# Driverless pallet truck for rental

## Who needs it
A rental firm hires out low-lift pallet trucks to warehouses. Its customers want a laser-guided truck that runs fixed routes alone, and that any worker can also drive by hand.

## Load and duty
- Payload 2,000 kg, load centre 600 mm from the fork face.
- EN 13698 pallets, 800 × 1,200 mm, entered from the short side: openings 100 mm high and 227.5 mm wide, each side of a 145 mm middle block.
- Carries the pallet at least 90 mm clear of the floor.
- At least 5 km/h laden on the level; starts and holds on a 5% ramp.
- 24 V; seven hours on a charge at an average draw of 650 W. Must use the depots' lead-acid chargers.

## Size
- At most 1,150 mm wide, 2,350 mm long and 2,300 mm high.
- Turns within a radius of 2,100 mm.
- At most 1,000 kg with battery, for the delivery lorry's tail lift.
- Navigation must see all round, over loads 1,700 mm high including the pallet.

## People and surroundings
- ISO 3691-4. In automatic driving it stops for a person in its path, whichever way it travels.
- Emergency stops within reach from the front and the rear.
- Indoor concrete floors, with dust and splashes.
- Drivers are untrained: handle and guards take 500 N from any side.
- Depots change worn parts and make up for wear with hand tools.

## Making
- 150 a year.
- The maker is a mid-sized truck builder with welding, machining, sheet-metal and assembly shops. Foundries, forges, extruders, gear cutters, moulders, stampers, printers, coaters and electronics assemblers are within reach.

The designer's answer:

## What 2,000 kg asks of each wheel

The steering axis is my origin. The load's centre lies 1,063 mm behind it and the raised load rollers 1,352 mm. The rollers take 2,000 × 1,063/1,352 = 1,572 kg of the payload, 786 kg each. Rollers rated at 1,200 kg leave 414 kg each for the truck's own weight. The drive end takes the other 428 kg.

On a 5% ramp the laden truck, 2,835 kg, needs 1.39 kN for the slope and, at 2% rolling resistance, 0.56 kN more.

## Four layout choices

| Choice | Taken | Turned down | Why |
|---|---|---|---|
| Drive | one steered wheel, two sprung castors | two fixed wheels driven at different speeds | The load rollers can't steer. Fixed drive wheels 1.35 m ahead of them would scrub in every turn. |
| Lift | one cylinder, with rods to the rollers | a cylinder in each fork | Each would push 34 kN. At 140 bar that is a 56 mm bore, and the fork is 54 mm deep inside. |
| Battery | in a box that rises with the forks | fixed to the chassis | The lift links would have to reach past a 209 mm deep battery. Lifting its 200 kg adds only 10 bar. |
| Hand steering | by wire | tiller fixed to the drive unit | In automatic driving a fixed tiller would swing through 180° beside people. |

## Lifting level from a fork 60 mm deep

The forks are 560 mm over both and 85 mm high when lowered. That leaves 15 mm above them in the pallet and 20 mm outside.

Two levers and two upper links, each 180 mm between pins, keep the fork frame level through 125 mm. A crank on each lever pushes a rod along the fork, and the rod swings the roller arm down. The worst rod force comes at the start of the lift: 7.3 kN on a roller acts 135 mm from the arm's pivot, and the rod 31 mm above it. That is 32 kN, and about 34 with the frame's own weight. Two bushes 20 mm long share it: 34,000/(2 × 20 × 20) = 43 MPa.

The cylinder moves almost exactly as far as the forks, so it lifts (2,000 + 430) × 9.81 = 23.8 kN. A 50 mm bore needs 121 bar for that, and relief at 140 bar leaves 15% for friction. At 4.5 l/min the forks rise 38 mm/s.

With half the load gathered at its centre, a fork bends under 7.7 kN × 227 mm = 1.75 kN m. Blade and inner plates together have a section modulus of about 28,500 mm³: 61 MPa, and the rod's thrust adds about 40. The 6 mm blade alone would reach about 270 MPa, too near S355's yield for rough floors. So the 12 mm heel plates run on to the cast tip.

## Drive and steering on one upright axis

The motor stands upright through the slewing bearing and turns with the wheel. Its gears give 74/18 × 37/7 = 21.7:1.

| Axis | Needed | Given |
|---|---|---|
| Traction, level | 0.56 kN × 0.127 m = 71 N m | 115 N m rated |
| Traction, 5% ramp | 1.95 kN × 0.127 m = 248 N m | 560 N m peak |
| Parking on the ramp | 1.39 kN × 0.127 m = 177 N m | 23 × 21.7 = 500 N m |
| Steering at rest | 0.5 × 8.8 kN × 102/4 mm = 112 N m | 32 × 108/20 = 173 N m, about 150 after losses |

The steering figure assumes 900 kg on the drive wheel. A crossed roller bearing, static rating 173 kN, carries the unit. Its deck seat and the pilots for steering motor and encoder are cut in one set-up after welding, because weld shrinkage would spoil the gear mesh.

## Seeing over the load, stopping for people

The head box must clear the hands on the tiller, so its underside is at 1,475 mm. Two beams behind it carry it, and the navigation scanner stands on the upper one. The scanner's window starts at 2,035 mm. A raised 1,700 mm load ends at 1,810 and the signal towers at 2,027; on a pedestal 20 mm lower, the towers would reach 12 mm up the window.

A safety scanner hangs at the front under a steel guard, and looks out just above the bumper, which is 92 mm high. The bumper carries a contact edge round the front and both sides. The safety controller drops two contactors in series and cuts the brake and lowering-valve currents, so a stop doesn't rely on the motor controllers.

## Pieces, materials and processes

| Pieces | Material | Process | What it asks of the shape |
|---|---|---|---|
| Chassis, fork frame | S235, S355 | laser, brake, welding | pivots reamed in line afterwards; the side walls have 32 mm holes for the lever and link reamers |
| Levers, roller arms | 42CrMo4 | investment casting | machining stays in the bores |
| Upper links; fork tips, corner feet | cast steel | investment casting | links: cored eyes, a riser on each |
| Tiller clevis | A356 | investment casting | poured base up, a riser on each cheek |
| Push rods | S355 | plasma cutting | one thickness |
| Gearbox housing | cast iron | sand casting round one core | bores open to three faces |
| Gears | 16MnCr5, C45 | turning, hobbing | hardened teeth |
| Pins | 42CrMo4 | turning, grinding | plain journals |
| Portal | S235 tube | sawing, welding | mitred knees |
| Head box, door | DC01 | laser, brake | return flanges for the seal |
| Hood, front cover | ABS, 4 mm | vacuum forming | hood sides drafted 3° |
| Tiller mouldings | PA6-GF30, PC-ABS, ABS | injection moulding | 3 mm walls |

Vacuum forming suits large skins at 150 a year, but can't make the tiller's inner bosses and closed sleeves. Those parts get moulds, though the volume is low for them.

Wheels, castors, bearings, bevel gears, the steering motor, the traction motor's stator and rotor, brake, cylinder, power pack, controllers and sensors are bought.

## Battery and leads

650 W for 7 h is 4.55 kWh. A 24 V, 240 Ah lead-acid tray holds 5.76 kWh, so a shift uses 79%. Its 50 mm² leads cross to the chassis in a loop that follows the lift. Motor leads have slack for ±90° of steering. Three trunks run down the left post from the head box. The hydraulic hose runs from the power pack to the cylinder.

## Building and mending it

1. Weld and machine the chassis. Lift the drive unit in from below, then bolt it and fit stator, brake and encoder from above.
2. Fit steering motor, castors and hydraulics; pin on the fork frame.
3. Add power panel, battery, tiller bearing, portal and head box.
4. Fit the tiller, then the hood, whose slot lets it come off past the tiller. Bumper, safety scanner and front cover go on last.

Stator, brake and encoder also come off upward in the truck, once the power panel is out. Apron hatches reach the wheel bolts and the oil plugs. One 2 mm shim comes out above each castor for each 2 mm of drive-tyre wear. A differential screw in each push rod levels the forks.

## Check against the brief

| Target | Verdict |
|---|---|
| 2,000 kg | lifting takes 121 of 140 bar before friction; pin and seal friction to be worked out, the whole structure to be tested |
| Pallet, 90 mm clear | met: fits, carried 110 mm clear |
| 5 km/h laden | 5.9 km/h by gearing; to be tested |
| 5% ramp | torque and brake suffice; tyre grip to be tested |
| 24 V, 7 h at 650 W | met with a new battery, 79% used of the usual 80%; **missed** with a worn one: at 80% of its capacity a shift takes 99%, so about 300 Ah must be fitted in. Lead-acid suits the depots' chargers; their plug and current are still to be asked |
| Width 1,150, length 2,350, height 2,300 mm | met: 1,024, 2,094 (at mid-lift, where the forks stand furthest back), 2,110 mm |
| Turning radius 2,100 mm | met: 1,901 mm at worst, with the forks about 30 mm up |
| 1,000 kg | met by estimate, 835 kg |
| View over the load | met all round: 225 mm to spare over the load, 8 mm over the signal towers |
| Stops for people | drive end first: to be tested; forks first: **missed** |
| ISO 3691-4 | missed for free forks-first travel; the rest to be tested |
| Emergency stops | one on the hood, two facing the rear at 1,640 mm; reach round a load to be tested. From behind the forks **missed**: those two are 1.5 m ahead of the tips, so stops must be added further back |
| 500 N on handle and guards | to be tested |
| Dust and splashes | head box sealed; to be tested |
| Depot service | provided for; to be tested |

No safety scanner faces the forks, so forks-first travel must stay at a crawl in closed-off zones. That doesn't meet the brief: before release, safety scanners must be added that stop the truck for a person on that side. Their place has to be worked out: a load hides whoever stands right behind it from a scanner on the body, and the front's type, 152 mm high, doesn't fit in a fork 60 mm deep. The model still lacks these scanners.

Weak spots still open:
- One wheel does all the braking. The laden stopping distance down the ramp must be measured, and the scanner's field set to it.
- Lowered, the roller arms clear the floor by 19.5 mm, so sills are crossed with forks raised. The rental firm has yet to say whether that suits its customers.
- The gearbox neck is estimated at 73 MPa in a 2 g bump, against an endurance of about 100. This needs testing.
- The motor's tie rods turn 1 mm inside the fixed bearing spacer. Their run-out must be added up before release, and the spacer bored wider if they can touch.

design.py (build123d, millimetres) builds the pieces and their assembly, and ends with product, the parts list, where each made piece names the folder of its shop programs. Its other words: bodies: what moves as one, the first standing still; joins: how the copies of a body hold; joints: a tree, each at 0 in the pose drawn; stops: copies that meet at the end of a range; loops: pins that close a linkage; couples: gears, screws, belts and cables; rolls: how it runs on the floor; springs: their two ends; cables: drawn only; order: each copy with the way it comes from, and how far; show: about six seconds of the product at work; along: threaded on before the wire is fixed; carries: the load of its use; yearly: how many are made in a year; spec: the ratings, loads, sizes and flows of such a product; drives: what moves each axis; tools: tool points with their payload; unit: two parts of one bought reducer or screw; tolerances: datums, sizes and fits that matter, by piece. Part 1 of 5:

FILE: design.py
"""Laser-guided low-lift pallet truck, 2000 kg, 24 V, standing with its forks raised.

x runs across the truck, y from the drive end to the fork tips, z up; the steering axis is the origin.
"""
import math
from contextlib import contextmanager
from functools import cache

from build123d import *


# Drive chassis
HALF = 395  # half the body width
FRONT, REAR = -245, 215
SILL, WALL_TOP = 35, 930
WALL = 6
WALL_FRONT, WALL_CHAMFER = -205, 30
FOOT_IN, FOOT_BACK, FOOT_TOP, FOOT_RISE, FOOT_WALL = 305, -130, 293, 20, 8  # the rise in degrees
BEAM_Z = (162, 260)
APRON_Y, APRON_T = -208, 8
APRON_HATCHES = [(200, 272, 365), (90, 0, 185)]  # behind the front cover for oil and grease, behind the bumper for the wheel's bolts
BULKHEAD_Y = REAR - 10
DECK_Z, DECK_TOP, DECK_HALF = 385, 405, 270  # the thick middle of the deck is machined; thin wings reach the side walls
BRIDGE_Y, BRIDGE_Z, BRIDGE_TOP, GUSSET_X = (-5, 125), 897, 907, 262
CASTOR_X, CASTOR_Y, CASTOR_H, CASTOR_D, CASTOR_TRAIL = 272, -70, 191, 100, 36
CASTOR_TRAVEL, CASTOR_SPRING_Z = (-4, 8), (123, 185)  # as it stands, each spring is pressed 10 and bears 1 kN
CASTOR_SHIMS, CASTOR_SHIM_T = 3, 2  # one comes out for each 2 that the drive tyre has worn
CASTOR_SEAT = CASTOR_H + CASTOR_SHIMS * CASTOR_SHIM_T
CASTOR_HOLES = (40, 30)
GUARD_Y, GUARD_R, GUARD_HALF, GUARD_Z = -310, 70, 86, (135, 251)
GUARD_EAR, GUARD_BOLTS = (78, 114, 166, 234), [(x, z) for x in (-102, 102) for z in (180, 220)]
SCANNER_HOLES, SCANNER_JACKS, SCANNER_GAP, SCANNER_CABLE_Z, APRON_WAY_X = (32, 32), (32, 18), 2, 205, -200
TRUNK_WAY, EDGE_WAY, DECK_WAYS = (-45, 730), (-300, 110), [(-300, -125), (-330, 120)]  # for cables

# Bumper
BUMPER_R, BUMPER_Y, BUMPER_END, BUMPER_TOP = 488, 42, 440, 90  # the rail is a half circle with two legs
EDGE_T, RAIL_T, RAIL_H, BUMPER_T = 22, 4, 40, 6
BUMPER_BOLTS, BUMPER_BOLT_Z, BUMPER_TAB = (-180, -110, 110, 180), 128, (110, 112)
TOE_GAP, TOE_GUARD_Y, TOE_GUARD_TOP = 5, 205, 240  # the guards stand 30 above the raised battery box's lower edge

# Covers
COVER_Y, COVER_T, COVER_R, COVER_HALF = -228, 4, 100, 360
HOOD_HALF, HOOD_TOP, HOOD_BACK, HOOD_EDGE_R, HOOD_DRAFT = 386, 950, 203, 35, 3
SEAM_Z, SEAM_STEP_Z, SEAM_HALF, SEAM_GAP = 777, 817, 246, 3
COVER_SCREW, COVER_PEG = (210, 781), (250, 305)
HOOD_SCREWS = [(x, y) for x in (-315, 315) for y in (15, 105)]
COWL_HALF, COWL_TOP, COWL_CHIN, COWL_BACK = 90, 972, 870, -60
COWL_CREASE, COWL_CHIN_R = 930, 20
COWL_SCREWS = [(x, y) for x in (-65, 65) for y in (-150, -90)]
HOOD_SLOT, SPINDLE_PLATE_T, SPINDLE_PLATE_SCREWS = 85, 4, [(x, y) for x in (-65, 65) for y in (-45, 110)]  # the hood lifts off past the tiller
KEY_CUP, KEY_CUP_SIZE = (-178, 872), (108, 62)
DISPLAY, DISPLAY_SCREW, STOP_BUTTON = (190, -60), 60, (-155, -120)
DISH_Z, DISH_SLOPE, DISPLAY_DISH, STOP_DISH = 944, 50, (148, 80), 84  # both stand in shallow dishes; the slope in degrees from upright

# Portal and head box
POST_X, POST_Y, POST_W, POST_D = 465, 80, 50, 60
POST_Z, KNEE_Z, KNEE_LEAN = 325, 1585, 9
POST_FEET_Z, POST_BOLT = (350, 730), 60
TOP_BEAM_Z, TOP_BEAM_H, TOP_BEAM_HALF = 1835, 120, 460
CROSSBAR_Z, CROSSBAR_H = 1532, 100
PORTAL_FRONT, PORTAL_BACK = POST_Y - POST_D / 2, POST_Y + POST_D / 2
HEAD_HALF, HEAD_Z, HEAD_H, HEAD_T = 392, 1645, 340, 2
RIVET_HEAD, CLINCH_HOLE = 1.5, 5.4
HEAD_BACK = PORTAL_FRONT - RIVET_HEAD
DOOR_Y, DOOR_D = -120, 32
HEAD_LIP, DOOR_SEAL, DOOR_GAP = 14, (8, 5), 3.5  # the seal is squeezed 30% between the return flanges of box and door
HEAD_BOLTS = [(x, z) for x in (-300, 300) for z in (CROSSBAR_Z, 1795)]
GLANDS_X, GLANDS_Y, AERIAL_X, AERIAL_WAY_X = (-282, -195, -113), -35, 294, 240
REAR_STOPS = [(x, 1640) for x in (-364, 364)]  # in the head box's back
SCREEN, SCREEN_SIZE, SCREEN_HOLES = (-126, 1646), (232, 170), (105, 74)
LAMPS_X, LAMP_Z, BUTTON_Z, KEY_X, LATCH = (82, 149, 216), 1682, 1611, 281, (-353, 1672)
DOOR_HINGES_Z = (1555, 1735)
HINGE_HOLES, HINGE_OUT = (13, 16), 4
TOWER_X, TOWER_Y, TOWER_Z, TOWER_D = 452, 12, 1800, 70
PEDESTAL_TOP, PEDESTAL_SCREW, LEVEL_SCREWS, LEVEL_GAP, LEVEL_T = 1938, (62, 1878), (64, 14), 28, 6
NAV_HOLES = (36, 36)
PANEL_HOLE = 22.3  # IEC 60947-5-1 push buttons and lamps

# Tiller
TILLER_Y, SPINDLE_TOP, PIVOT_Z, PITCH_RANGE = -15, 975, 1025, 80  # turned and lowered, the hand guard stays 25 clear of the battery box
ARM_HALF, ARM_FRONT, ARM_BACK, ARM_T, ARM_TOP = 33, -22, 30, 6, 313
CLEVIS_HALF, CLEVIS_IN, CLEVIS_R, CLEVIS_SCREW = 58, 35.5, 36, 17
ANCHOR_R, ANCHOR_ANGLE, STRUT_TOP, STRUT_PIN_D = 27, 115, (-8, 135), 8
PITCH_SWITCH_ANGLE, PITCH_SWITCH_GAP, BRAKE_PITCH = 322, 1.2, 68
THROTTLE_X, THROTTLE_SWING, THROTTLE_WAY_Y = 73, 30, -15.5
GRIP_Z, GRIP_HALF, SHELL = 295, 211, 3  # SHELL: the wall of the mouldings
SHROUD_SCREW, HOOP_SCREW = (13, 66), (13, 222)
TILLER_PCD, TURN_STOP_R, TURN_TRACK, ENCODER_PCD = 86, 30, (0.8, 179.2), 58

# Drive and steering unit
WHEEL_R, WHEEL_W, WHEEL_PCD = 127, 102, 84
MODULE, MOTOR_TEETH, GEAR_TEETH, LAYSHAFT_X = 2, 18, 74, 95
HELIX = math.degrees(math.acos(MODULE * (MOTOR_TEETH + GEAR_TEETH) / 2 / LAYSHAFT_X))
BEVEL_TEETH = (7, 37)
GEAR_Z = 289  # middle of the helical mesh
PAN_Z, PAN_FLOOR, RIM_Z, LID_TOP = 259, 270, 305, 330
PAN_R, LOBE_R, RIM_W = 112, 98, 16
NECK = [(170, 59, 133, 76), (226, 58, 135, 78), (244, 57, 158, 84), (253, 54, 174, 89), (264, 40, 190, 94)]  # height, from x, to x, half width: it flares from the drum into the pan's walls
DRUM_R, DRUM_FACE, DRUM_BORE, COVER_PCD, SPIGOT_D, SPIGOT_X = 96, 138, 161, 178, 166, 126
HUB_FACE, HUB_D, HUB_BORE = 2, 104, 62  # the bore between the cups is the reference on which their set-ups are clocked
CUP_Z, OUTER_CUP_X, INNER_CUP_X, SEAL_D, SEAL_W = 220, 34, 62, 85, 8
MOTOR_D, MOTOR_Z, MOTOR_L, MOTOR_PCD, STATOR_D, STACK = 143, 328, 162, 149, 135, 80
MOTOR_SPIGOT, SHIELD_D, SHIELD_RIM, GEAR_HUB = 138, 160, 8, (42, 37)  # the hub's diameter, and how far it reaches below the mesh
STATOR_Z, SHAFT_Z, SHIELD_T, MOTOR_GLAND_Z = 365, 274, 18, 470
SHIM, WAVE_H, ENCODER_SCREW_Z = 0.5, 2.2, 30.5
BREATHER_ANGLE, BREATHER_Z, FILLER_ANGLE, FILLER_Z, DRAIN = 157.5, 296, 208.5, 286, (0, -66)  # oil stands to the filler's lower edge, 3 up the helical gear
BRAKE_D, BRAKE_PCD, BRAKE_L, ELBOW_H, ELBOW_L = 128, 112, 57, 25, 36
STEER_MODULE, RING_TEETH, PINION_TEETH, RING_T = 3, 108, 20, 20
STEER_X = -STEER_MODULE * (RING_TEETH + PINION_TEETH) / 2
SLEW_BORE, SLEW_D, SLEW_W, SLEW_SINK, SLEW_IN_PCD, SLEW_OUT_PCD = 160, 295, 35, 10.8, 184, 270
SLEW_PILOT, RING_RELIEF, RING_SEAT, RING_BORE, STEER_PCD = 2, (245, 3.5), 7, 158, 100
DECK_PILOT, DECK_SEAT, STEER_PILOT = 166, (216, 1), 60  # faced and bored in one set-up, in the welded chassis
ANGLE_SENSOR, ANGLE_PILOT, ANGLE_PCD = polar(-STEER_X, 180 - 8 * 360 / RING_TEETH), 68, 92
SLEW_Z = LID_TOP + RING_T - SLEW_PILOT
STEER_STOP_R, STEER_STOP_ANGLE, STEER_STOP_D = 186, 122.1, 30

# Forks and lift, heights with the forks lowered
LIFT = 125
FORK_X, FORK_W, FORK_Z, FORK_T = 197.5, 165, (25, 85), 6  # 560 over the forks, for EN 13698 pallets
FORK_FACE, FORK_L, TIP_Y = 463, 1150, 1180
BOX_Y, BOX_WALL, BOX_T, BOX_TOP, BOX_R, BOX_SIDE_TOP = 235, 10, 5, 950, 45, 878
BOX_SHOULDER = (372, 900)  # the front wall steps in here
FLOOR_Z, FLOOR_T = 154, 6
BATTERY = (621, 209, 627)  # DIN 43535 tray, 2 PzS
CLAMP_SCREW, LID_HINGES_Y, BATTERY_WAY = (340, 280), (295, 410), (-345, 715)
CONNECTOR, CONNECTOR_SIZE, CONNECTOR_HOLES = (385, 745), (108, 210, 50), [(0, -35), (0, -75)]  # DIN 43589, 320 A, plug and socket mated
LINK_L, LEVER_PIN_Y, HEEL_Z, UPPER_PIN = 180, 180, 78, (35, 800)
LEVER_CRANK, LEVER_SPREAD = 50, 71
ARM_PIVOT, ROLLER_ARM_L, ARM_CRANK, ARM_SPREAD = (1290, 37.5), 135, 32, 103
ROLLER_D, ROLLER_W = 85, 105
PIN_D, PIN_SEAT, BUSH_D, BUSH_FLANGE, BUSH_L, BUSH_PRESS, ACCESS_D = 20, 9, 23, 1.5, 20, 0.05, 32
LUG_GAP, LUG_T, EYE_W, HEEL_T = 36, 15, 32, 12
LEVER_HUB, ROLLER_HUB, BLADE_TONGUE = 125, 136, 80
ROD_T, ROD_GAP, ROD_H, ROD_NECK, ROD_EYE_R, ROD_BAR_L, ROD_EYE_L = 30, 32, 34, 15, 15, 850, 60
ADJUSTER_D, ADJUSTER_FINE, ADJUSTER_HEX, ADJUSTER_ENDS, ADJUSTER_NUT = 20, 1.5, (24, 14), (40, 47), (30, 10)  # M20 x 1.5 in the eye, M20 x 2.5 in the rod
ADJUSTER_Y, EYE_THREAD, ROD_THREAD = 78, 30, 36  # from the lever's pin to the hexagon at the middle of its range; the depths of the tapped holes
RAM_BASE, RAM_TOP, RAM_BORE_Z, PISTON_L = (185, 432), (190, 694), (44, 204), 30  # raised, the bracket stays 100 under the hood
TIP_SENSOR_Z, PALLET_SENSOR_Z, TONGUE_WAY = 41, 120, (-45, 402)
TUBE_D, TUBE_X, TUBE_Y = 8, -59.5, (445, 1470)
TUBE_BEND_R, TUBE_BEND, TUBE_ROLL, TUBE_TAIL = 24, 45, 30, 70  # past the roller it bends in and down, toward the sensor
SENSOR_WAYS = [(x + TONGUE_WAY[0], PALLET_SENSOR_Z) for x in (-FORK_X, FORK_X)] + [(0, PALLET_SENSOR_Z)]
PACK, PACK_SCREW, PACK_BACK = (295, 580), 41, 68

# Electrics. Each unit: its middle (x, z), then width, height and depth
PANEL_Y, PANEL_T, PANEL_HALF, PANEL_TOP, PANEL_WAY = -112, 6, 240, 810, (10, 530)
PANEL_FEET = [(x, -152) for x in (-215, -165, 165, 215)]
PANEL_UNITS = {"Traction controller": ((-115, 675), (180, 150, 70)), "Steering controller": ((-140, 510), (130, 100, 50)),
               "Safety contactor": ((15, 720), (70, 80, 60)), "Line contactor": ((90, 720), (70, 80, 60)), "Pump contactor": ((165, 720), (70, 80, 60)),
               "Fuse holder": ((45, 635), (130, 44, 36)), "Pump fuse": ((170, 635), (100, 44, 36)), "Steering fuse": ((35, 470), (100, 44, 36)),
               "Safety relay": ((85, 560), (80, 70, 50)), "Key relay": ((185, 465), (70, 60, 40)), "Horn": ((185, 550), (96, 84, 36))}
PLATE_Y, PLATE_T, PLATE_HALF = 34.5, 6, 340
HEAD_UNITS = {"Vehicle computer": ((-165, 1700), (210, 140, 55)), "Logic converter": ((-165, 1560), (160, 98, 38)),
              "Safety controller": ((60, 1715), (135, 100, 70)), "Radio and switch": ((220, 1710), (100, 110, 35))}
WALL_UNITS = {"Signal module": ((-280, 530), (190, 100, 45))}
BOARD, BOARD_SIZE, BOARD_HOLES, BOARD_GAP = (110, 1570), (110, 80), (50, 35), 10
UNIT_EAR, UNIT_BASE = 7, 4
SEAT = 0.02  # interference of the outer rings of bearings in their housings

X, Y, Z = Vector(1, 0, 0), Vector(0, 1, 0), Vector(0, 0, 1)
CUT, COMMON = Mode.SUBTRACT, Mode.INTERSECT
SIDES = (-1, 1)
PITCH = {3: 0.5, 4: 0.7, 5: 0.8, 6: 1, 8: 1.25, 10: 1.5, 12: 1.75, 20: 2.5}
CIRCLIPS = {8: (7.6, 0.8), 15: (14.3, 1), 17: (16.2, 1), 20: (19, 1.2), 25: (23.9, 1.2)}  # DIN 471: groove, thickness
CIRCLIP_LUGS = {8: (3.2, 1.5, 1.2, 1.8), 15: (3.6, 2.2, 1.7, 3.3), 17: (3.8, 2.3, 1.7, 3.3), 20: (4, 2.6, 2, 3.6), 25: (4.4, 3, 2, 4.2)}  # lug, back, hole, gap
BALL_BEARINGS = {6005: (25, 47, 12), 6204: (20, 47, 14), 6205: (25, 52, 15)}
TAPER_BEARINGS = {30204: (20, 47, 15.25, 14, 12), 30205: (25, 52, 16.25, 15, 13), 30207: (35, 72, 18.25, 17, 15), 30208: (40, 80, 19.75, 18, 16)}
TAPER_ROLLERS = {30204: (14, 6.3, 13.134, 11.067, -77.809, 87.262), 30205: (16, 6.3, 13.856, 11.921, -82.886, 93.196),  # from the data sheets: count, diameter,
                 30207: (17, 8.7, 13.856, 11.931, -117.359, 129.395), 30208: (17, 9.4, 13.856, 11.992, -131.026, 144.387)}  # race and roller angle, apex, its distance


def polar(r, angle, about=(0, 0)):
    return about[0] + r * math.cos(math.radians(angle)), about[1] + r * math.sin(math.radians(angle))


def circle(pcd, count, start=0, about=(0, 0)):
    return [polar(pcd / 2, start + 360 * k / count, about) for k in range(count)]


def corners(half, about=(0, 0)):
    return [(about[0] + i * half[0], about[1] + j * half[1]) for i in SIDES for j in SIDES]


def bearing_of(a, b):
    return math.degrees(math.atan2(b[1] - a[1], b[0] - a[0]))


def ears(size, about=(0, 0)):
    """The four screw holes in the base of an electric unit."""
    return corners((size[0] / 2 - UNIT_EAR, size[1] / 2 - UNIT_EAR), about)


# The lift linkage in the side view (y, z). Levers and upper links form a parallelogram that swings evenly about the level.
# Each lever pushes a rod against an eye above its roller arm's pivot, so that the rod stays inside the lowered fork.
# At the rated load a rod bears 34 kN, and no bush more than 45 MPa.
SWING = math.degrees(math.asin(LIFT / 2 / LINK_L))
LEVER_PIN = (LEVER_PIN_Y, HEEL_Z + LIFT / 2)
HEEL, HEEL_UP = polar(LINK_L, -SWING, LEVER_PIN), polar(LINK_L, SWING, LEVER_PIN)
LINK_END, LINK_END_UP = polar(LINK_L, -SWING, UPPER_PIN), polar(LINK_L, SWING, UPPER_PIN)
PIVOT_UP, RAM_TOP_UP = (ARM_PIVOT[0], ARM_PIVOT[1] + LIFT), (RAM_TOP[0], RAM_TOP[1] + LIFT)
ARM_DROP = math.degrees(math.asin((PIVOT_UP[1] - ROLLER_D / 2) / ROLLER_ARM_L))
ROLLER = polar(ROLLER_ARM_L, -ARM_DROP, PIVOT_UP)
CRANK, ARM_EYE = polar(LEVER_CRANK, 180 + LEVER_SPREAD), polar(ARM_CRANK, ARM_SPREAD)
ROD_NEAR = polar(LEVER_CRANK, 180 + SWING + LEVER_SPREAD, HEEL_UP)
ROD_FAR = polar(ARM_CRANK, ARM_SPREAD - ARM_DROP, PIVOT_UP)
ROD_L, ROD_SLOPE = math.dist(ROD_NEAR, ROD_FAR), bearing_of(ROD_NEAR, ROD_FAR)
LIMIT_SWITCH = polar(21, SWING + 90, polar(52, SWING, UPPER_PIN))  # the upper link's edge comes over its face at full lift
ANCHOR = polar(ANCHOR_R, 90 + ANCHOR_ANGLE)

LID_SCREWS = [polar(PAN_R - RIM_W / 2, a) for a in (90, 135, 180, 225, 270)] + [polar(LOBE_R - RIM_W / 2, a, (LAYSHAFT_X, 0)) for a in (-80, -30, 30, 80)]
LID_DOWELS = [polar(PAN_R - RIM_W / 2, 192), polar(LOBE_R - RIM_W / 2, 55, (LAYSHAFT_X, 0))]
SLEW_IN, SLEW_OUT, RING_SCREWS = circle(SLEW_IN_PCD, 12, 15), circle(SLEW_OUT_PCD, 12, 15), circle(SLEW_IN_PCD, 8, 22.5)
MOTOR_SCREWS, BRAKE_SCREWS, COVER_SCREWS = circle(MOTOR_PCD, 4, 45), circle(BRAKE_PCD, 3, 90), circle(COVER_PCD, 8, 22.5)
RETAINERS, RING_DOWELS = circle(62, 2, 90), [(65, -65), (65, 65)]
BREATHER, FILLER = (Plane((*polar(PAN_R, angle), z), Z, (*polar(1, angle), 0)) for angle, z in ((BREATHER_ANGLE, BREATHER_Z), (FILLER_ANGLE, FILLER_Z)))


# ---------------------------------------------------------------- features

def level(z):
    return Plane.XY.offset(z)


def across(x):
    """Sketch in (y, z); extrudes toward +x."""
    return Plane.YZ.offset(x)


def facing(y):
    """Sketch in (x, z); extrudes toward -y."""
    return Plane.XZ.offset(-y)


def on(plane, points):
    return [plane.from_local_coords(p) for p in points]


def outline(points, plane=Plane.XY):
    """A polygon; a third number rounds that corner."""
    with BuildSketch(plane) as sketch:
        flat = [p[:2] for p in points]
        clockwise = sum((b[0] - a[0]) * (b[1] + a[1]) for a, b in zip(flat, flat[1:] + flat[:1])) > 0
        Polygon(*(flat[::-1] if clockwise else flat), align=None)
        for p in points:
            if len(p) > 2:
                fillet(sketch.vertices().sort_by_distance(p[:2])[0], p[2])
    return sketch.sketch


def oblong(u0, u1, v0, v1, r=0, plane=Plane.XY):
    with BuildSketch(plane) as sketch:
        with Locations(((u0 + u1) / 2, (v0 + v1) / 2)):
            RectangleRounded(u1 - u0, v1 - v0, r) if r else Rectangle(u1 - u0, v1 - v0)
    return sketch.sketch


def belted(circles, plane=Plane.XY):
    """Circles (centre, radius), listed anticlockwise, and the tangents round them."""
    pairs = list(zip(circles, circles[1:] + circles[:1]))
    normals = [bearing_of(a, b) - math.degrees(math.acos((ra - rb) / math.dist(a, b))) for (a, ra), (b, rb) in pairs]
    with BuildSketch(plane) as sketch:
        with BuildLine():
            for ((a, ra), (b, rb)), before, normal in zip(pairs, normals[-1:] + normals, normals):
                ThreePointArc(polar(ra, before, a), polar(ra, before + (normal - before) % 360 / 2, a), polar(ra, normal, a))
                Line(polar(ra, normal, a), polar(rb, normal, b))
        make_face()
    return sketch.sketch


def wrapped(a, ra, b, rb, plane=Plane.XY):
    return belted([(a, ra), (b, rb)], plane)


def bent(points, t, r, plane=Plane.XY):
    """Section of bent sheet with inside radius r: the points run along one face, the metal lies to their left."""
    path = [Vector(p) for p in points]
    left = [Z.cross(b - a).normalized() for a, b in zip(path, path[1:])]
    near, far = [points[0]], [tuple(path[0] + left[0] * t)[:2]]
    for p, a, b in zip(path[1:], left, left[1:]):
        q, radii = p + (a + b) * (t / (1 + a.dot(b))), (r + t, r) if a.cross(b).Z > 0 else (r, r + t)
        near.append((p.X, p.Y, radii[0]))
        far.append((q.X, q.Y, radii[1]))
    return outline(near + [points[-1], tuple(path[-1] + left[-1] * t)[:2]] + far[::-1], plane)


def block(x0, x1, y0, y1, z0, z1, mode=Mode.ADD):
    with Locations((min(x0, x1), min(y0, y1), min(z0, z1))):
        Box(abs(x1 - x0), abs(y1 - y0), abs(z1 - z0), align=Align.MIN, mode=mode)


def rods(d, starts, way, length, mode=Mode.ADD):
    with Locations(*[Plane(start, z_dir=way) for start in starts]):
        Cylinder(d / 2, length, align=(Align.CENTER, Align.CENTER, Align.MIN), mode=mode)


def holes(d, starts, way, depth):
    rods(d, starts, way, depth, CUT)


def tapped(d, starts, way, depth):
    """Blind coarse threads, drilled three pitches deeper."""
    holes(d, starts, way, depth)
    holes(round(d - PITCH[d] + 0.01, 1), starts, way, depth + 3 * PITCH[d])


def lead_in(d, mouth, way, size=0.5):
    with Locations(Plane(mouth, z_dir=way)):
        Cone(d / 2 + size, d / 2, size, align=(Align.CENTER, Align.CENTER, Align.MIN), mode=CUT)


def pivot_bores(d, points, width):
    """Reamed bores along x through a piece of that width, with a lead-in at each end."""
    holes(d, on(across(-width / 2), points), X, width)
    for s in SIDES:
        for mouth in on(across(s * width / 2), points):
            lead_in(d, mouth, -X * s)


def turned(profile, mode=Mode.ADD):
    """Revolves (diameter, z[, radius]) points about z."""
    revolve(outline([(p[0] / 2, *p[1:]) for p in profile], Plane.XZ), Axis.Z, mode=mode)


def groove(d, z):
    """Profile of a DIN 471 groove for a clip that lies from z up."""
    bottom, t = CIRCLIPS[d]
    return [(d, z - 0.05), (bottom, z - 0.05), (bottom, z + t + 0.05), (d, z + t + 0.05)]


def keyseat(d, width, depth, z, length, side=1):
    """DIN 6885 seat in a shaft, on its +x or -x side."""
    with BuildSketch(across(side * (d / 2 - depth))) as seat:
        with Locations((0, z)):
            SlotOverall(length, width, rotation=90)
    extrude(seat.sketch, side * (depth + 1), mode=CUT)


def teeth(module, count, plane, helix=0, start=0, backlash=0.15):
    """Involute gear, 20 degrees, with the middle of a tooth at the angle start."""
    pitch = module * count / 2 / math.cos(math.radians(helix))
    pressure = math.atan(math.tan(math.radians(20)) / math.cos(math.radians(helix)))
    base, tip, root = pitch * math.cos(pressure), pitch + module, pitch - 1.25 * module

    def half(r):
        a = math.acos(min(base / r, 1))
        return math.degrees(math.pi / 2 / count - backlash / 2 / pitch + math.tan(pressure) - pressure - math.tan(a) + a)

    radii = [root + (tip - root) * k / 5 for k in range(6)]
    edges = []
    for k in range(count):
        mid, step = start + 360 * k / count, 360 / count
        edges += [Edge.make_spline([Vector(polar(r, mid - half(r))) for r in radii]),
                  Edge.make_three_point_arc(polar(tip, mid - half(tip)), polar(tip, mid), polar(tip, mid + half(tip))),
                  Edge.make_spline([Vector(polar(r, mid + half(r))) for r in radii[::-1]]),
                  Edge.make_three_point_arc(polar(root, mid + half(root)), polar(root, mid + step / 2), polar(root, mid + step - half(root)))]
    return plane * Face(Wire(edges))


def helical(count, width, hand, start):
    """A helical gear of the traction stage, with the middle of its face on z = 0."""
    twist = hand * math.degrees(width * math.sin(math.radians(HELIX)) / (MODULE * count / 2))
    face = teeth(MODULE, count, level(-width / 2), HELIX, start - twist / 2, 0.12)
    return Solid.extrude_linear_with_rotation(face, (0, 0, -width / 2), (0, 0, width), twist)


def box_tube(w, h, wall, plane, length):
    extrude(oblong(-w / 2, w / 2, -h / 2, h / 2, 2 * wall, plane), length)
    extrude(oblong(wall - w / 2, w / 2 - wall, wall - h / 2, h / 2 - wall, wall, plane), length, mode=CUT)


def mitre(z, angle, way):
    """Saws off what lies beyond z, toward way, on a plane that rises by angle along x."""
    split(bisect_by=Plane((0, 0, z), z_dir=Vector(-math.tan(math.radians(angle)), 0, 1) * -way), keep=Keep.TOP)


def tray(w, h, depth, t, lip):
    """A sheet with four flanges toward +z, the two long ones with a return flange; its outer face lies on z = 0.
    Its corners are welded shut and dressed before coating"""
    gap, relief, x, y = 2 * t + 1, 3 * t + 1, w / 2, h / 2
    extrude(bent([(-x, depth), (-x, 0), (x, 0), (x, depth)], t, t, Plane.XZ), y - gap, both=True)
    extrude(bent([(lip - y, depth), (-y, depth), (-y, 0), (y, 0), (y, depth), (y - lip, depth)], t, t, Plane.YZ), x - gap, both=True)
    for plane, out, reach, top in ((Plane.XZ, x, y, depth), (Plane.YZ, y, x, depth - relief)):
        for s in SIDES:  # above the relief the flanges close the corner
            extrude(oblong(*sorted((s * out, s * (out - t))), relief, top, 0, plane), reach - t - 0.3, both=True)


def mirrored(shape):
    with BuildPart() as piece:
        add(mirror(shape, Plane.YZ, mode=Mode.PRIVATE))
    return piece.part


def ring(outer, inner, length):
    with BuildPart() as piece:
        turned([(inner, 0), (outer, 0), (outer, length), (inner, length)])
    return piece.part


# ---------------------------------------------------------------- drive chassis, one weldment

def side_wall(cable_way):
    with BuildPart() as piece:
        section = bent([(HALF - WALL_CHAMFER, WALL_FRONT), (HALF, WALL_FRONT + WALL_CHAMFER), (HALF, REAR)], WALL, 12, level(SILL))
        extrude(section, WALL_TOP - SILL)
        extrude(outline([(FRONT, 0), (FOOT_BACK, 0), (FOOT_BACK, FOOT_TOP, 3), (FRONT, FOOT_TOP)], across(FOOT_IN)), 100, mode=CUT)
        with BuildSketch(across(HALF - WALL)):  # cooling slots
            with Locations((-85, 540)):
                with GridLocations(0, 24, 1, 6):
                    SlotOverall(80, 9)
        extrude(amount=WALL, mode=CUT)
        holes(13.5, on(across(HALF), [(POST_Y + s * POST_BOLT, z) for s in SIDES for z in POST_FEET_Z]), -X, WALL)
        holes(11, on(across(HALF), [BUMPER_TAB]), -X, WALL)
        holes(ACCESS_D, on(across(HALF), [LEVER_PIN, UPPER_PIN]), -X, WALL)  # for the lugs' reamer and the lever pin
        if cable_way:
            holes(44, [(HALF, *TRUNK_WAY)], -X, WALL)
    return piece.part


def make_right_side_wall():
    return side_wall(False)


def make_left_side_wall():
    return mirrored(side_wall(True))


def foot_body(inset, x0, y1):
    """The rounded corner of the skirt, set in by inset."""
    slope = Plane((FOOT_IN, 0, BEAM_Z[1]), z_dir=Vector(0, 0, 1).rotate(Axis.Y, -FOOT_RISE)).offset(-inset)
    with BuildPart() as body:
        extrude(outline([(x0, FRONT + inset), (HALF - inset, FRONT + inset, 62 - inset), (HALF - inset, y1), (x0, y1)], level(SILL - inset)), 300)
        split(bisect_by=slope, keep=Keep.BOTTOM)
        top = body.faces().sort_by(Axis.Z)[-1]
        fillet([e for e in top.edges() if e.center().X > x0 + 1 and e.center().Y < y1 - 1], 20 - inset)
    return body.part


@cache
def make_right_corner_foot():
    with BuildPart() as piece:
        add(foot_body(0, FOOT_IN, FOOT_BACK))
        with BuildPart(mode=CUT):
            add(foot_body(FOOT_WALL, FOOT_IN - 5, FOOT_BACK + 5))
            block(FOOT_IN - 10, FOOT_IN + FOOT_WALL, FRONT, APRON_Y + APRON_T, 0, FOOT_TOP, CUT)
    return piece.part


def make_left_corner_foot():
    return mirrored(make_right_corner_foot())


def make_skirt_beam():
    with BuildPart() as piece:
        extrude(bent([(APRON_Y, BEAM_Z[1]), (FRONT, BEAM_Z[1]), (FRONT, BEAM_Z[0])], WALL, 18, across(0)), FOOT_IN, both=True)
        holes(30, [(0, FRONT, SCANNER_CABLE_Z)], Y, WALL)
        holes(8, on(facing(FRONT), GUARD_BOLTS), Y, WALL)
    return piece.part


def make_apron():
    with BuildPart() as piece:
        extrude(oblong(-FOOT_IN, FOOT_IN, SILL, DECK_Z, 0, facing(APRON_T)), APRON_T)
        for half, low, high in APRON_HATCHES:
            extrude(oblong(-half, half, low, high, 20, facing(APRON_T)), APRON_T, mode=CUT)
        holes(8, [(x, 0, BUMPER_BOLT_Z) for x in BUMPER_BOLTS], Y, APRON_T)
        holes(20, [(s * COVER_PEG[0], 0, COVER_PEG[1]) for s in SIDES], Y, APRON_T)
        holes(20, [(APRON_WAY_X, 0, SCANNER_CABLE_Z)], Y, APRON_T)
    return piece.part


RAM_SLOT, DECK_BORES = 45, [(DECK_PILOT, (0, 0)), (STEER_PILOT, (STEER_X, 0)), (ANGLE_PILOT, ANGLE_SENSOR)]


def deck_plate():
    with BuildPart() as plate:
        half = [(DECK_HALF, APRON_Y), (DECK_HALF, BULKHEAD_Y), (RAM_SLOT, BULKHEAD_Y), (RAM_SLOT, REAR)]
        extrude(outline(half + [(-x, y) for x, y in half[::-1]]), DECK_TOP - DECK_Z)
    return plate.part


def deck_wing(side):
    inner = HALF - WALL
    with BuildPart() as piece:
        extrude(outline([(side * x, y) for x, y in ((DECK_HALF, APRON_Y), (325, APRON_Y), (inner, -150), (inner, BULKHEAD_Y), (DECK_HALF, BULKHEAD_Y))]), WALL)
        if side < 0:
            holes(44, DECK_WAYS, Z, WALL)
    return piece.part


def make_left_deck_wing():
    return deck_wing(-1)


def make_right_deck_wing():
    return deck_wing(1)


def make_deck():
    t = DECK_TOP - DECK_Z
    with BuildPart() as piece:
        add(deck_plate())
        holes(DECK_SEAT[0], [(0, 0)], Z, DECK_SEAT[1])
        for d, middle in DECK_BORES:
            holes(d, [middle], Z, t)
        lead_in(DECK_PILOT, (0, 0, DECK_SEAT[1]), Z)
        holes(11, SLEW_IN, Z, t)
        holes(8, circle(STEER_PCD, 4, 45, (STEER_X, 0)) + PANEL_FEET, Z, t)
        holes(6, circle(ANGLE_PCD, 2, 0, ANGLE_SENSOR), Z, t)
    return piece.part


def make_bulkhead():
    inner, t = HALF - WALL, REAR - BULKHEAD_Y
    with BuildPart() as piece:
        half = [(FORK_X - 20, SILL), (FORK_X - 20, 185, 8), (FORK_X + 20, 185, 8), (FORK_X + 20, SILL), (inner, SILL), (inner, WALL_TOP),
                (250, WALL_TOP, 10), (250, 640, 30), (RAM_SLOT, 640, 20), (RAM_SLOT, DECK_Z)]
        extrude(outline(half + [(-p[0], *p[1:]) for p in half[::-1]], facing(t)), t)
        extrude(oblong(BATTERY_WAY[0] - 25, BATTERY_WAY[0] + 25, BATTERY_WAY[1] - 45, BATTERY_WAY[1] + LIFT + 45, 20, facing(t)), t, mode=CUT)
        holes(11, [(PACK[0] + s * PACK_SCREW, 0, PACK[1]) for s in SIDES], Y, t)
        holes(20, on(facing(0), [EDGE_WAY]), Y, t)
        holes(5, on(facing(0), ears(*WALL_UNITS["Signal module"][::-1])), Y, t)
    return piece.part


def lug(points, pin):
    """A pivot lug, drawn in the side view about its pin."""
    with BuildPart() as piece:
        extrude(outline([(p[0] - pin[0], p[1] - pin[1], *p[2:]) for p in points], across(0)), LUG_T / 2, both=True)
        pivot_bores(PIN_D, [(0, 0)], LUG_T)
    return piece.part


def make_lever_lug():
    front, low = LEVER_PIN[0] - 28, LEVER_PIN[1] - 35
    return lug([(BULKHEAD_Y, low), (front, low, 26), (front, DECK_Z), (BULKHEAD_Y, DECK_Z)], LEVER_PIN)


def make_hanger_lug():
    low = UPPER_PIN[1] - 28
    with BuildPart() as piece:
        add(lug([(7, BRIDGE_Z), (7, low, 26), (62, low, 26), (105, low + 43, 26), (105, BRIDGE_Z)], UPPER_PIN))
        holes(12, [(-LUG_T / 2, LIMIT_SWITCH[0] - UPPER_PIN[0], LIMIT_SWITCH[1] - UPPER_PIN[1])], X, LUG_T)  # M12 x 1
    return piece.part


def make_cylinder_lug():
    return lug([(152, DECK_TOP), (162, RAM_BASE[1] + 26, 22), (210, RAM_BASE[1] + 26, 22), (REAR, DECK_TOP)], RAM_BASE)


def make_bridge():
    t = BRIDGE_TOP - BRIDGE_Z
    with BuildPart() as piece:
        half = [(110, TILLER_Y - 62, 25), (130, BRIDGE_Y[0], 25), (340, BRIDGE_Y[0], 15), (340, BRIDGE_Y[1], 15)]
        extrude(outline(half + [(-p[0], *p[1:]) for p in half[::-1]]), t)
        holes(68.5, [(0, TILLER_Y)], Z, t)
        holes(6, circle(TILLER_PCD, 4, 45, (0, TILLER_Y)) + HOOD_SCREWS + SPINDLE_PLATE_SCREWS, Z, t)
    return piece.part


def make_bridge_gusset():
    with BuildPart() as piece:
        extrude(outline([(0, 0), (-200, 0), (-200, -25, 8), (0, -105)], across(0)), 8)
    return piece.part


def make_castor_plate():
    with BuildPart() as piece:
        reach = HALF - WALL - CASTOR_X
        extrude(outline([(-56, -56, 15), (reach, -56), (reach, 56), (-56, 56, 15)]), 12)
        holes(8, corners(CASTOR_HOLES), Z, 12)
    return piece.part


def make_castor_shim():
    with BuildPart() as piece:
        extrude(oblong(-51, 51, -42, 42, 10), CASTOR_SHIM_T)
        holes(9, corners(CASTOR_HOLES), Z, CASTOR_SHIM_T)
    return piece.part


def make_castor_rib():
    reach, h = HALF - WALL - CASTOR_X, DECK_Z - CASTOR_SEAT - 12
    with BuildPart() as piece:
        extrude(outline([(-45, 0), (reach, 0), (reach, h), (50, h), (-45, 25, 10)], facing(0)), 4, both=True)
    return piece.part


def make_steering_stop():
    with BuildPart() as piece:
        rods(STEER_STOP_D, [(0, 0)], -Z, 95)
    return piece.part


def guard_plan(inset, plane):
    """The nose of the scanner guard about the scanner's axis; its legs are tangent to the nose and end on its ears."""
    end = (GUARD_HALF, FRONT - WALL - GUARD_Y)
    touch = bearing_of((0, 0), end) - math.degrees(math.acos(GUARD_R / math.hypot(*end)))
    a, b = polar(GUARD_R - inset, touch), polar(-inset, touch, end)
    with BuildSketch(plane) as sketch:
        with BuildLine():
            ThreePointArc((-a[0], a[1]), (0, inset - GUARD_R), a)
            Polyline(a, b, (b[0], b[1] + inset), (-b[0], b[1] + inset), (-b[0], b[1]), (-a[0], a[1])) if inset else Polyline(a, b, (-b[0], b[1]), (-a[0], a[1]))
        make_face()
    return sketch.sketch, touch


def make_scanner_guard():
    plan, touch = guard_plan(0, Plane.XY)
    leg = math.sqrt(GUARD_HALF ** 2 + (FRONT - WALL - GUARD_Y) ** 2 - GUARD_R ** 2)
    outer, inner = polar(GUARD_R, touch), polar(GUARD_R - 4, touch)
    with BuildPart() as piece:
        with BuildSketch():
            with BuildLine():
                for x, y, r in ((*outer, GUARD_R), (*inner, GUARD_R - 4)):
                    ThreePointArc((-x, y), (0, -r), (x, y))
                ends = [outer, polar(leg - 1, touch + 90, outer), polar(leg - 1, touch + 90, inner), inner]
                Polyline(*ends)
                Polyline(*[(-x, y) for x, y in ends])
            make_face()
        extrude(amount=GUARD_Z[1] - GUARD_Z[0])
    return piece.part


def make_scanner_roof():
    with BuildPart() as piece:
        extrude(guard_plan(0, Plane.XY)[0], 6)
        holes(5.5, corners(SCANNER_HOLES), Z, 6)
        holes(5, corners(SCANNER_JACKS), Z, 6)
    return piece.part


def make_guard_ear():
    with BuildPart() as piece:
        extrude(oblong(*GUARD_EAR, 5, facing(0)), WALL)
        holes(9, on(facing(0), [p for p in GUARD_BOLTS if p[0] > 0]), -Y, WALL)
    return piece.part


# ---------------------------------------------------------------- bumper

def bumper_plan(out, plane, back=BUMPER_END):
    """All that lies inside the rail's centre line, grown by out."""
    r = BUMPER_R + out
    with BuildSketch(plane) as sketch:
        with BuildLine():
            CenterArc((0, BUMPER_Y), r, 180, 180)
            Polyline((r, BUMPER_Y), (r, back), (-r, back), (-r, BUMPER_Y))
        make_face()
    return sketch.sketch


def make_bumper_plate():
    with BuildPart() as piece:
        extrude(bumper_plan(-RAIL_T / 2, Plane.XY), BUMPER_T)
        half = [(FOOT_IN - 3, APRON_Y - 5), (FOOT_IN - 3, FRONT - 3, 3), (HALF + 2, FRONT - 3, 64), (HALF + 2, REAR), (HALF + TOE_GAP, BOX_Y), (HALF + TOE_GAP, BUMPER_END + 5)]
        extrude(outline(half + [(-p[0], *p[1:]) for p in half[::-1]]), BUMPER_T, mode=CUT)
    return piece.part


def make_bumper_rail():
    with BuildPart() as piece:
        extrude(bumper_plan(RAIL_T / 2, Plane.XY), RAIL_H / 2, both=True)
        extrude(bumper_plan(-RAIL_T / 2, Plane.XY, BUMPER_END + 5), RAIL_H / 2, both=True, mode=CUT)
    return piece.part


def make_bumper_bracket():
    with BuildPart() as piece:
        extrude(oblong(5 - FOOT_IN, FOOT_IN - 5, 0, 90, 4, facing(0)), 5)
        holes(9, [(x, 0, BUMPER_BOLT_Z - BUMPER_TOP + 20) for x in BUMPER_BOLTS], -Y, 5)
    return piece.part


def make_toe_guard():
    """It stands between the bumper's leg and the battery box, so that no foot gets under the box as it comes down."""
    h = TOE_GUARD_TOP - BUMPER_TOP
    with BuildPart() as piece:
        extrude(outline([(TOE_GUARD_Y, 0), (BUMPER_END, 0), (BUMPER_END, h, 15), (TOE_GUARD_Y, h, 15)], across(0)), BUMPER_T / 2, both=True)
    return piece.part


def make_bumper_tab():
    with BuildPart() as piece:
        extrude(outline([(-25, 0), (25, 0), (25, 42, 10), (-25, 42, 10)], across(0)), 8)
        holes(11, [(0, 0, BUMPER_TAB[1] - BUMPER_TOP)], X, 8)
    return piece.part


# ---------------------------------------------------------------- covers

def cover_plan(inset, z, back):
    r = COVER_R - inset
    return outline([(inset - HOOD_HALF, COVER_Y + inset, r), (HOOD_HALF - inset, COVER_Y + inset, r), (HOOD_HALF - inset, back), (inset - HOOD_HALF, back)], level(z))


@cache
def hood_body(inset, back=HOOD_BACK + 80):
    """The hood's outer form, set in by inset; it runs on past the rear edge."""
    with BuildPart() as body:
        extrude(cover_plan(inset, SEAM_Z, back), HOOD_TOP - inset - SEAM_Z)
        draft(body.faces().sort_by(Axis.Z)[1:-1], level(SEAM_Z), HOOD_DRAFT)
        fillet([e for e in body.edges().group_by(Axis.Z)[-1] if e.center().Y < HOOD_BACK], HOOD_EDGE_R - inset)
        grow = inset * math.tan(math.radians(90 - DISH_SLOPE) / 2)
        with BuildSketch(level(DISH_Z - inset)) as dishes:
            with Locations(DISPLAY):
                RectangleRounded(DISPLAY_DISH[0] + 2 * grow, DISPLAY_DISH[1] + 2 * grow, 18 + grow)
            with Locations(STOP_BUTTON):
                Circle(STOP_DISH / 2 + grow)
        extrude(dishes.sketch, HOOD_TOP - DISH_Z + 1, taper=-DISH_SLOPE, mode=CUT)
        for z, r in ((DISH_Z, 6 + inset), (HOOD_TOP, 10 - inset)):
            flats = body.faces().filter_by(Plane.XY).filter_by_position(Axis.Z, z - inset - 0.1, z - inset + 0.1)
            fillet([e for face in flats for wire in face.inner_wires() or face.wires() for e in wire.edges()], r)
    return body.part


def key_cup_plan(grow, plane):
    w, h = KEY_CUP_SIZE
    return oblong(-w / 2 - grow, w / 2 + grow, -h / 2 - grow, h / 2 + grow, h / 2 + grow - 2, plane)


HOOD_SLOPE = Plane((KEY_CUP[0], COVER_Y + (KEY_CUP[1] - SEAM_Z) * math.tan(math.radians(HOOD_DRAFT)), KEY_CUP[1]), X, (-Y).rotate(Axis.X, -HOOD_DRAFT))
COVER_EDGE = [(FOOT_IN + 7, BEAM_Z[1] + 4), (COVER_HALF, FOOT_TOP + 1), (COVER_HALF, SEAM_Z - SEAM_GAP), (SEAM_HALF - SEAM_GAP, SEAM_Z - SEAM_GAP, 8), (SEAM_HALF - SEAM_GAP, SEAM_STEP_Z - SEAM_GAP, 8)]


def hood_slot():
    return oblong(-HOOD_SLOT, HOOD_SLOT, COWL_BACK, HOOD_BACK + 20, 10, level(HOOD_TOP))


def make_hood():
    with BuildPart() as piece:
        add(hood_body(0))
        add(hood_body(COVER_T), mode=CUT)
        split(bisect_by=facing(HOOD_BACK), keep=Keep.TOP)
        extrude(oblong(-SEAM_HALF, SEAM_HALF, SEAM_Z - 20, SEAM_STEP_Z, 10, facing(COVER_Y + 20)), 30, mode=CUT)
        extrude(key_cup_plan(0.5, facing(COVER_Y + 20).shift_origin((KEY_CUP[0], COVER_Y + 20, KEY_CUP[1]))), 30, mode=CUT)
        top, dish = level(HOOD_TOP), level(DISH_Z)
        extrude(hood_slot(), -COVER_T, mode=CUT)
        holes(30, on(dish, [DISPLAY]), -Z, COVER_T)
        holes(PANEL_HOLE, on(dish, [STOP_BUTTON]), -Z, COVER_T)
        holes(11, on(top, HOOD_SCREWS), -Z, COVER_T)
        holes(4.5, on(top, COWL_SCREWS) + on(dish, [(DISPLAY[0] + s * DISPLAY_SCREW, DISPLAY[1]) for s in SIDES]), -Z, COVER_T)
    return piece.part


def make_spindle_plate():
    """It closes the hood's slot from below and bears its edges."""
    with BuildPart() as piece:
        extrude(oblong(-HOOD_SLOT - 20, HOOD_SLOT + 20, COWL_BACK - 20, HOOD_BACK, 8), SPINDLE_PLATE_T)
        holes(76, [(0, TILLER_Y)], Z, SPINDLE_PLATE_T)
        holes(6.6, SPINDLE_PLATE_SCREWS, Z, SPINDLE_PLATE_T)
    return piece.part


def make_front_cover():
    with BuildPart() as piece:
        extrude(cover_plan(0, BEAM_Z[1], 0), SEAM_STEP_Z - BEAM_Z[1])
        extrude(cover_plan(COVER_T, BEAM_Z[1], 0), SEAM_STEP_Z - BEAM_Z[1], mode=CUT)
        extrude(outline(COVER_EDGE + [(-p[0], *p[1:]) for p in COVER_EDGE[::-1]], facing(-150)), 100, mode=COMMON)
        holes(11, [(s * COVER_SCREW[0], COVER_Y, COVER_SCREW[1]) for s in SIDES], Y, COVER_T)
    return piece.part


def make_cover_peg():
    """Its bead passes the grommet's bore with a hand's pull, and catches behind it."""
    with BuildPart() as piece:
        turned([(0, 0), (25, 0), (25, 14), (13.8, 14), (13.8, 26), (14.4, 26), (14.4, 28), (11, 33), (0, 33)])
    return piece.part


def cowl_body(inset):
    with BuildPart() as body:
        front, top = COVER_Y - 9 + inset, COWL_TOP - inset
        extrude(oblong(inset - COWL_HALF - 2, COWL_HALF + 2 - inset, front, COWL_BACK - inset, 24 - inset, level(COWL_CHIN)), top - COWL_CHIN, taper=1.5)
        extrude(outline([(front - 1, COWL_CHIN), (front + 2, COWL_CREASE - 0.45 * inset, 8 - inset), (front + 52 - 0.6 * inset, top, 60 - inset), (REAR, top), (REAR, COWL_CHIN)], across(0)), 100, both=True, mode=COMMON)
    return body.part


def boss(seat, way, length, d=8):
    """A moulded boss that widens from its seat to the wall behind it."""
    with Locations(Plane(seat, z_dir=way)):
        Cone(d / 2, d / 2 + length / 70, length, align=(Align.CENTER, Align.CENTER, Align.MIN))


def cowl_chin():
    """The cowl's outline from the front, with its rounded lower corners."""
    with BuildPart() as body:
        extrude(oblong(-COWL_HALF - 3, COWL_HALF + 3, COWL_CHIN, COWL_TOP + 40, COWL_CHIN_R, facing(0)), 300)
    return body.part


def make_tiller_cowl():
    with BuildPart() as piece:
        add(cowl_body(0))
        add(cowl_body(SHELL), mode=CUT)
        add(cowl_chin(), mode=COMMON)
        for seat in on(level(HOOD_TOP), COWL_SCREWS):
            boss(seat, Z, COWL_TOP - HOOD_TOP - 1)
        add(hood_body(0), mode=CUT)
        holes(3.2, on(level(HOOD_TOP), COWL_SCREWS), Z, 18)
    return piece.part

def make_key_cup():
    with BuildPart() as piece:
        extrude(key_cup_plan(7, Plane.XY), 3)
        fillet(piece.edges().group_by(Axis.Z)[-1], 2)
        extrude(key_cup_plan(0, Plane.XY), -25)
        extrude(key_cup_plan(-3, level(3)), -25, mode=CUT)
        holes(PANEL_HOLE, [(-15, 0, -22)], -Z, 3)
    return piece.part


# ---------------------------------------------------------------- portal and head box

KNEE_L = (TOP_BEAM_Z - TOP_BEAM_H / 2 - KNEE_Z) / math.cos(math.radians(KNEE_LEAN))
STANDOFF_L = POST_X - POST_W / 2 - HALF - 10


def make_post():
    with BuildPart() as piece:
        box_tube(POST_W, POST_D, 3, Plane.XY, KNEE_Z - POST_Z + 10)
        mitre(KNEE_Z - POST_Z, KNEE_LEAN / 2, 1)
    return piece.part


def make_post_knee():
    with BuildPart() as piece:
        box_tube(POST_W, POST_D, 3, level(-10), KNEE_L + 20)
        mitre(0, -KNEE_LEAN / 2, -1)
        mitre(KNEE_L, -KNEE_LEAN, 1)
    return piece.part


def make_top_beam():
    with BuildPart() as piece:
        box_tube(POST_D, TOP_BEAM_H, 4, across(-TOP_BEAM_HALF), 2 * TOP_BEAM_HALF)
        front = facing(-POST_D / 2)
        holes(11, on(front, [(x, z - TOP_BEAM_Z) for x, z in HEAD_BOLTS if z > HEAD_Z]), Y, 4)
        holes(20, on(front, [(s * AERIAL_WAY_X, HEAD_BOLTS[1][1] - TOP_BEAM_Z) for s in SIDES]), Y, 4)
        holes(9, on(front, [(s * PEDESTAL_SCREW[0], PEDESTAL_SCREW[1] - TOP_BEAM_Z) for s in SIDES]), Y, POST_D)
        holes(10, [(s * AERIAL_X, 0, TOP_BEAM_H / 2) for s in SIDES], -Z, 4)  # M10 x 1
    return piece.part


def make_crossbar():
    half = POST_X - POST_W / 2
    with BuildPart() as piece:
        box_tube(POST_D, CROSSBAR_H, 4, across(-half), 2 * half)
        holes(11, [(x, -POST_D / 2, 0) for x, z in HEAD_BOLTS if z < HEAD_Z], Y, 4)
    return piece.part


def make_beam_cap():
    with BuildPart() as piece:
        extrude(oblong(-POST_D / 2, POST_D / 2, -TOP_BEAM_H / 2, TOP_BEAM_H / 2, 8, across(0)), 3)
    return piece.part


def make_post_standoff():
    with BuildPart() as piece:
        box_tube(40, 40, 4, across(0), STANDOFF_L)
    return piece.part


def make_post_foot():
    with BuildPart() as piece:
        extrude(oblong(-POST_BOLT - 22, POST_BOLT + 22, -35, 35, 10, across(0)), 10)
        holes(14.5, [(0, s * POST_BOLT, 0) for s in SIDES], X, 10)
    return piece.part


def make_tower_bracket():
    reach = PORTAL_FRONT - TOWER_Y
    with BuildPart() as piece:
        extrude(outline([(-36, reach), (-36, -36, 35), (36, -36, 35), (36, reach)]), -5)
        holes(20.5, [(0, 0)], -Z, 5)
    return piece.part


HEAD_D = HEAD_BACK - DOOR_Y - DOOR_D - DOOR_GAP
HINGE_Y = DOOR_Y + DOOR_D + DOOR_GAP / 2
HINGE_SCREWS_Z = [z - HEAD_Z + s * HINGE_HOLES[1] for z in DOOR_HINGES_Z for s in SIDES]
TOWER_WAY_Z, NAV_WAY = 1740, (0, 10)
HEAD_WAYS = [(s * AERIAL_WAY_X, HEAD_BOLTS[1][1]) for s in SIDES]


def in_head(points):
    return [(x, z - HEAD_Z) for x, z in points]


def make_head_box():
    """Drawn lying on its back: y is the height, z points to the door."""
    with BuildPart() as piece:
        tray(2 * HEAD_HALF, HEAD_H, HEAD_D, HEAD_T, HEAD_LIP)
        holes(9, in_head(HEAD_BOLTS), Z, HEAD_T)
        holes(16, in_head(HEAD_WAYS), Z, HEAD_T)
        holes(PANEL_HOLE, in_head(REAR_STOPS), Z, HEAD_T)
        holes(25.5, [(x, -HEAD_H / 2, HEAD_BACK - GLANDS_Y) for x in GLANDS_X], Y, HEAD_T)
        holes(16, [(NAV_WAY[0], HEAD_H / 2, HEAD_BACK - NAV_WAY[1])], -Y, HEAD_T)
        holes(16, [(-HEAD_HALF, TOWER_WAY_Z - HEAD_Z, HEAD_BACK - TOWER_Y)], X, 2 * HEAD_HALF)
        holes(CLINCH_HOLE, [(HEAD_HALF, z, HEAD_BACK - HINGE_Y - HINGE_HOLES[0]) for z in HINGE_SCREWS_Z], -X, HEAD_T)
    return piece.part


def make_head_door():
    """Drawn lying on its face: y points down, z into the box."""
    def spots(points):
        return [(x, HEAD_Z - z) for x, z in points]

    with BuildPart() as piece:
        tray(2 * HEAD_HALF, HEAD_H, DOOR_D, HEAD_T, HEAD_LIP)
        (x, y), = spots([SCREEN])
        extrude(oblong(x - 96, x + 96, y - 66, y + 66, 3), HEAD_T, mode=CUT)
        holes(4.5, spots(corners(SCREEN_HOLES, SCREEN)), Z, HEAD_T)
        holes(PANEL_HOLE, spots([(x, z) for x in LAMPS_X for z in (LAMP_Z, BUTTON_Z)] + [(KEY_X, BUTTON_Z), LATCH]), Z, HEAD_T)
        holes(CLINCH_HOLE, [(HEAD_HALF, -z, HINGE_Y - HINGE_HOLES[0] - DOOR_Y) for z in HINGE_SCREWS_Z], -X, HEAD_T)
    return piece.part


def make_land_strip():
    """It is welded flush into a short side of box or door, and carries the seal's land on from the return flanges."""
    x, y = (HEAD_LIP - HEAD_T) / 2, HEAD_H / 2 - HEAD_LIP - 0.3
    with BuildPart() as piece:
        extrude(oblong(-x, x, -y, y), HEAD_T)
    return piece.part


def make_door_seal():
    """Foam strip, stuck all round on the door's land; drawn at its free thickness."""
    width, t = DOOR_SEAL
    with BuildPart() as piece:
        for inset, mode in ((HEAD_LIP - 1 - width, Mode.ADD), (HEAD_LIP - 1, CUT)):
            extrude(oblong(inset - HEAD_HALF, HEAD_HALF - inset, inset - HEAD_H / 2, HEAD_H / 2 - inset, HEAD_LIP - inset), t, mode=mode)
    return piece.part


def make_mounting_plate():
    with BuildPart() as piece:
        extrude(oblong(-PLATE_HALF, PLATE_HALF, -145, 163, 6), PLATE_T)
        holes(9, in_head(HEAD_BOLTS), Z, PLATE_T)
        for s in SIDES:  # for the aerial leads
            extrude(oblong(s * AERIAL_WAY_X - 22, s * AERIAL_WAY_X + 22, 132, 180, 8), PLATE_T, mode=CUT)
        holes(4, in_head([p for at, size in HEAD_UNITS.values() for p in ears(size, at)]), Z, PLATE_T)
        holes(3, in_head(corners(BOARD_HOLES, BOARD)), Z, PLATE_T)
    return piece.part


def make_lamp_board():
    w, h = BOARD_SIZE
    with BuildPart() as piece:
        extrude(oblong(-w / 2, w / 2, -h / 2, h / 2), 1.6)
        holes(3.2, corners(BOARD_HOLES), Z, 1.6)
    return piece.part


def make_scanner_pedestal():
    half, low = POST_D / 2 + RIVET_HEAD + 4, PEDESTAL_SCREW[1] - 16 - PEDESTAL_TOP
    with BuildPart() as piece:
        extrude(bent([(half, low), (half, 0), (-half, 0), (-half, low)], 4, 5, across(0)), 104, both=True)
        extrude(outline([(-104, 1), (-104, -18), (-84, low), (84, low), (104, -18), (104, 1)], facing(0)), half, both=True, mode=COMMON)
        holes(6.6, [(s * PEDESTAL_SCREW[0], -half, PEDESTAL_SCREW[1] - PEDESTAL_TOP) for s in SIDES], Y, 2 * half)
        holes(6.6, corners(LEVEL_SCREWS), -Z, 4)
    return piece.part


def make_levelling_plate():
    with BuildPart() as piece:
        extrude(oblong(-76, 76, -55, 55, 10), LEVEL_T)
        holes(6.6, corners(LEVEL_SCREWS), Z, LEVEL_T)
        holes(5.5, corners(NAV_HOLES), Z, LEVEL_T)
    return piece.part
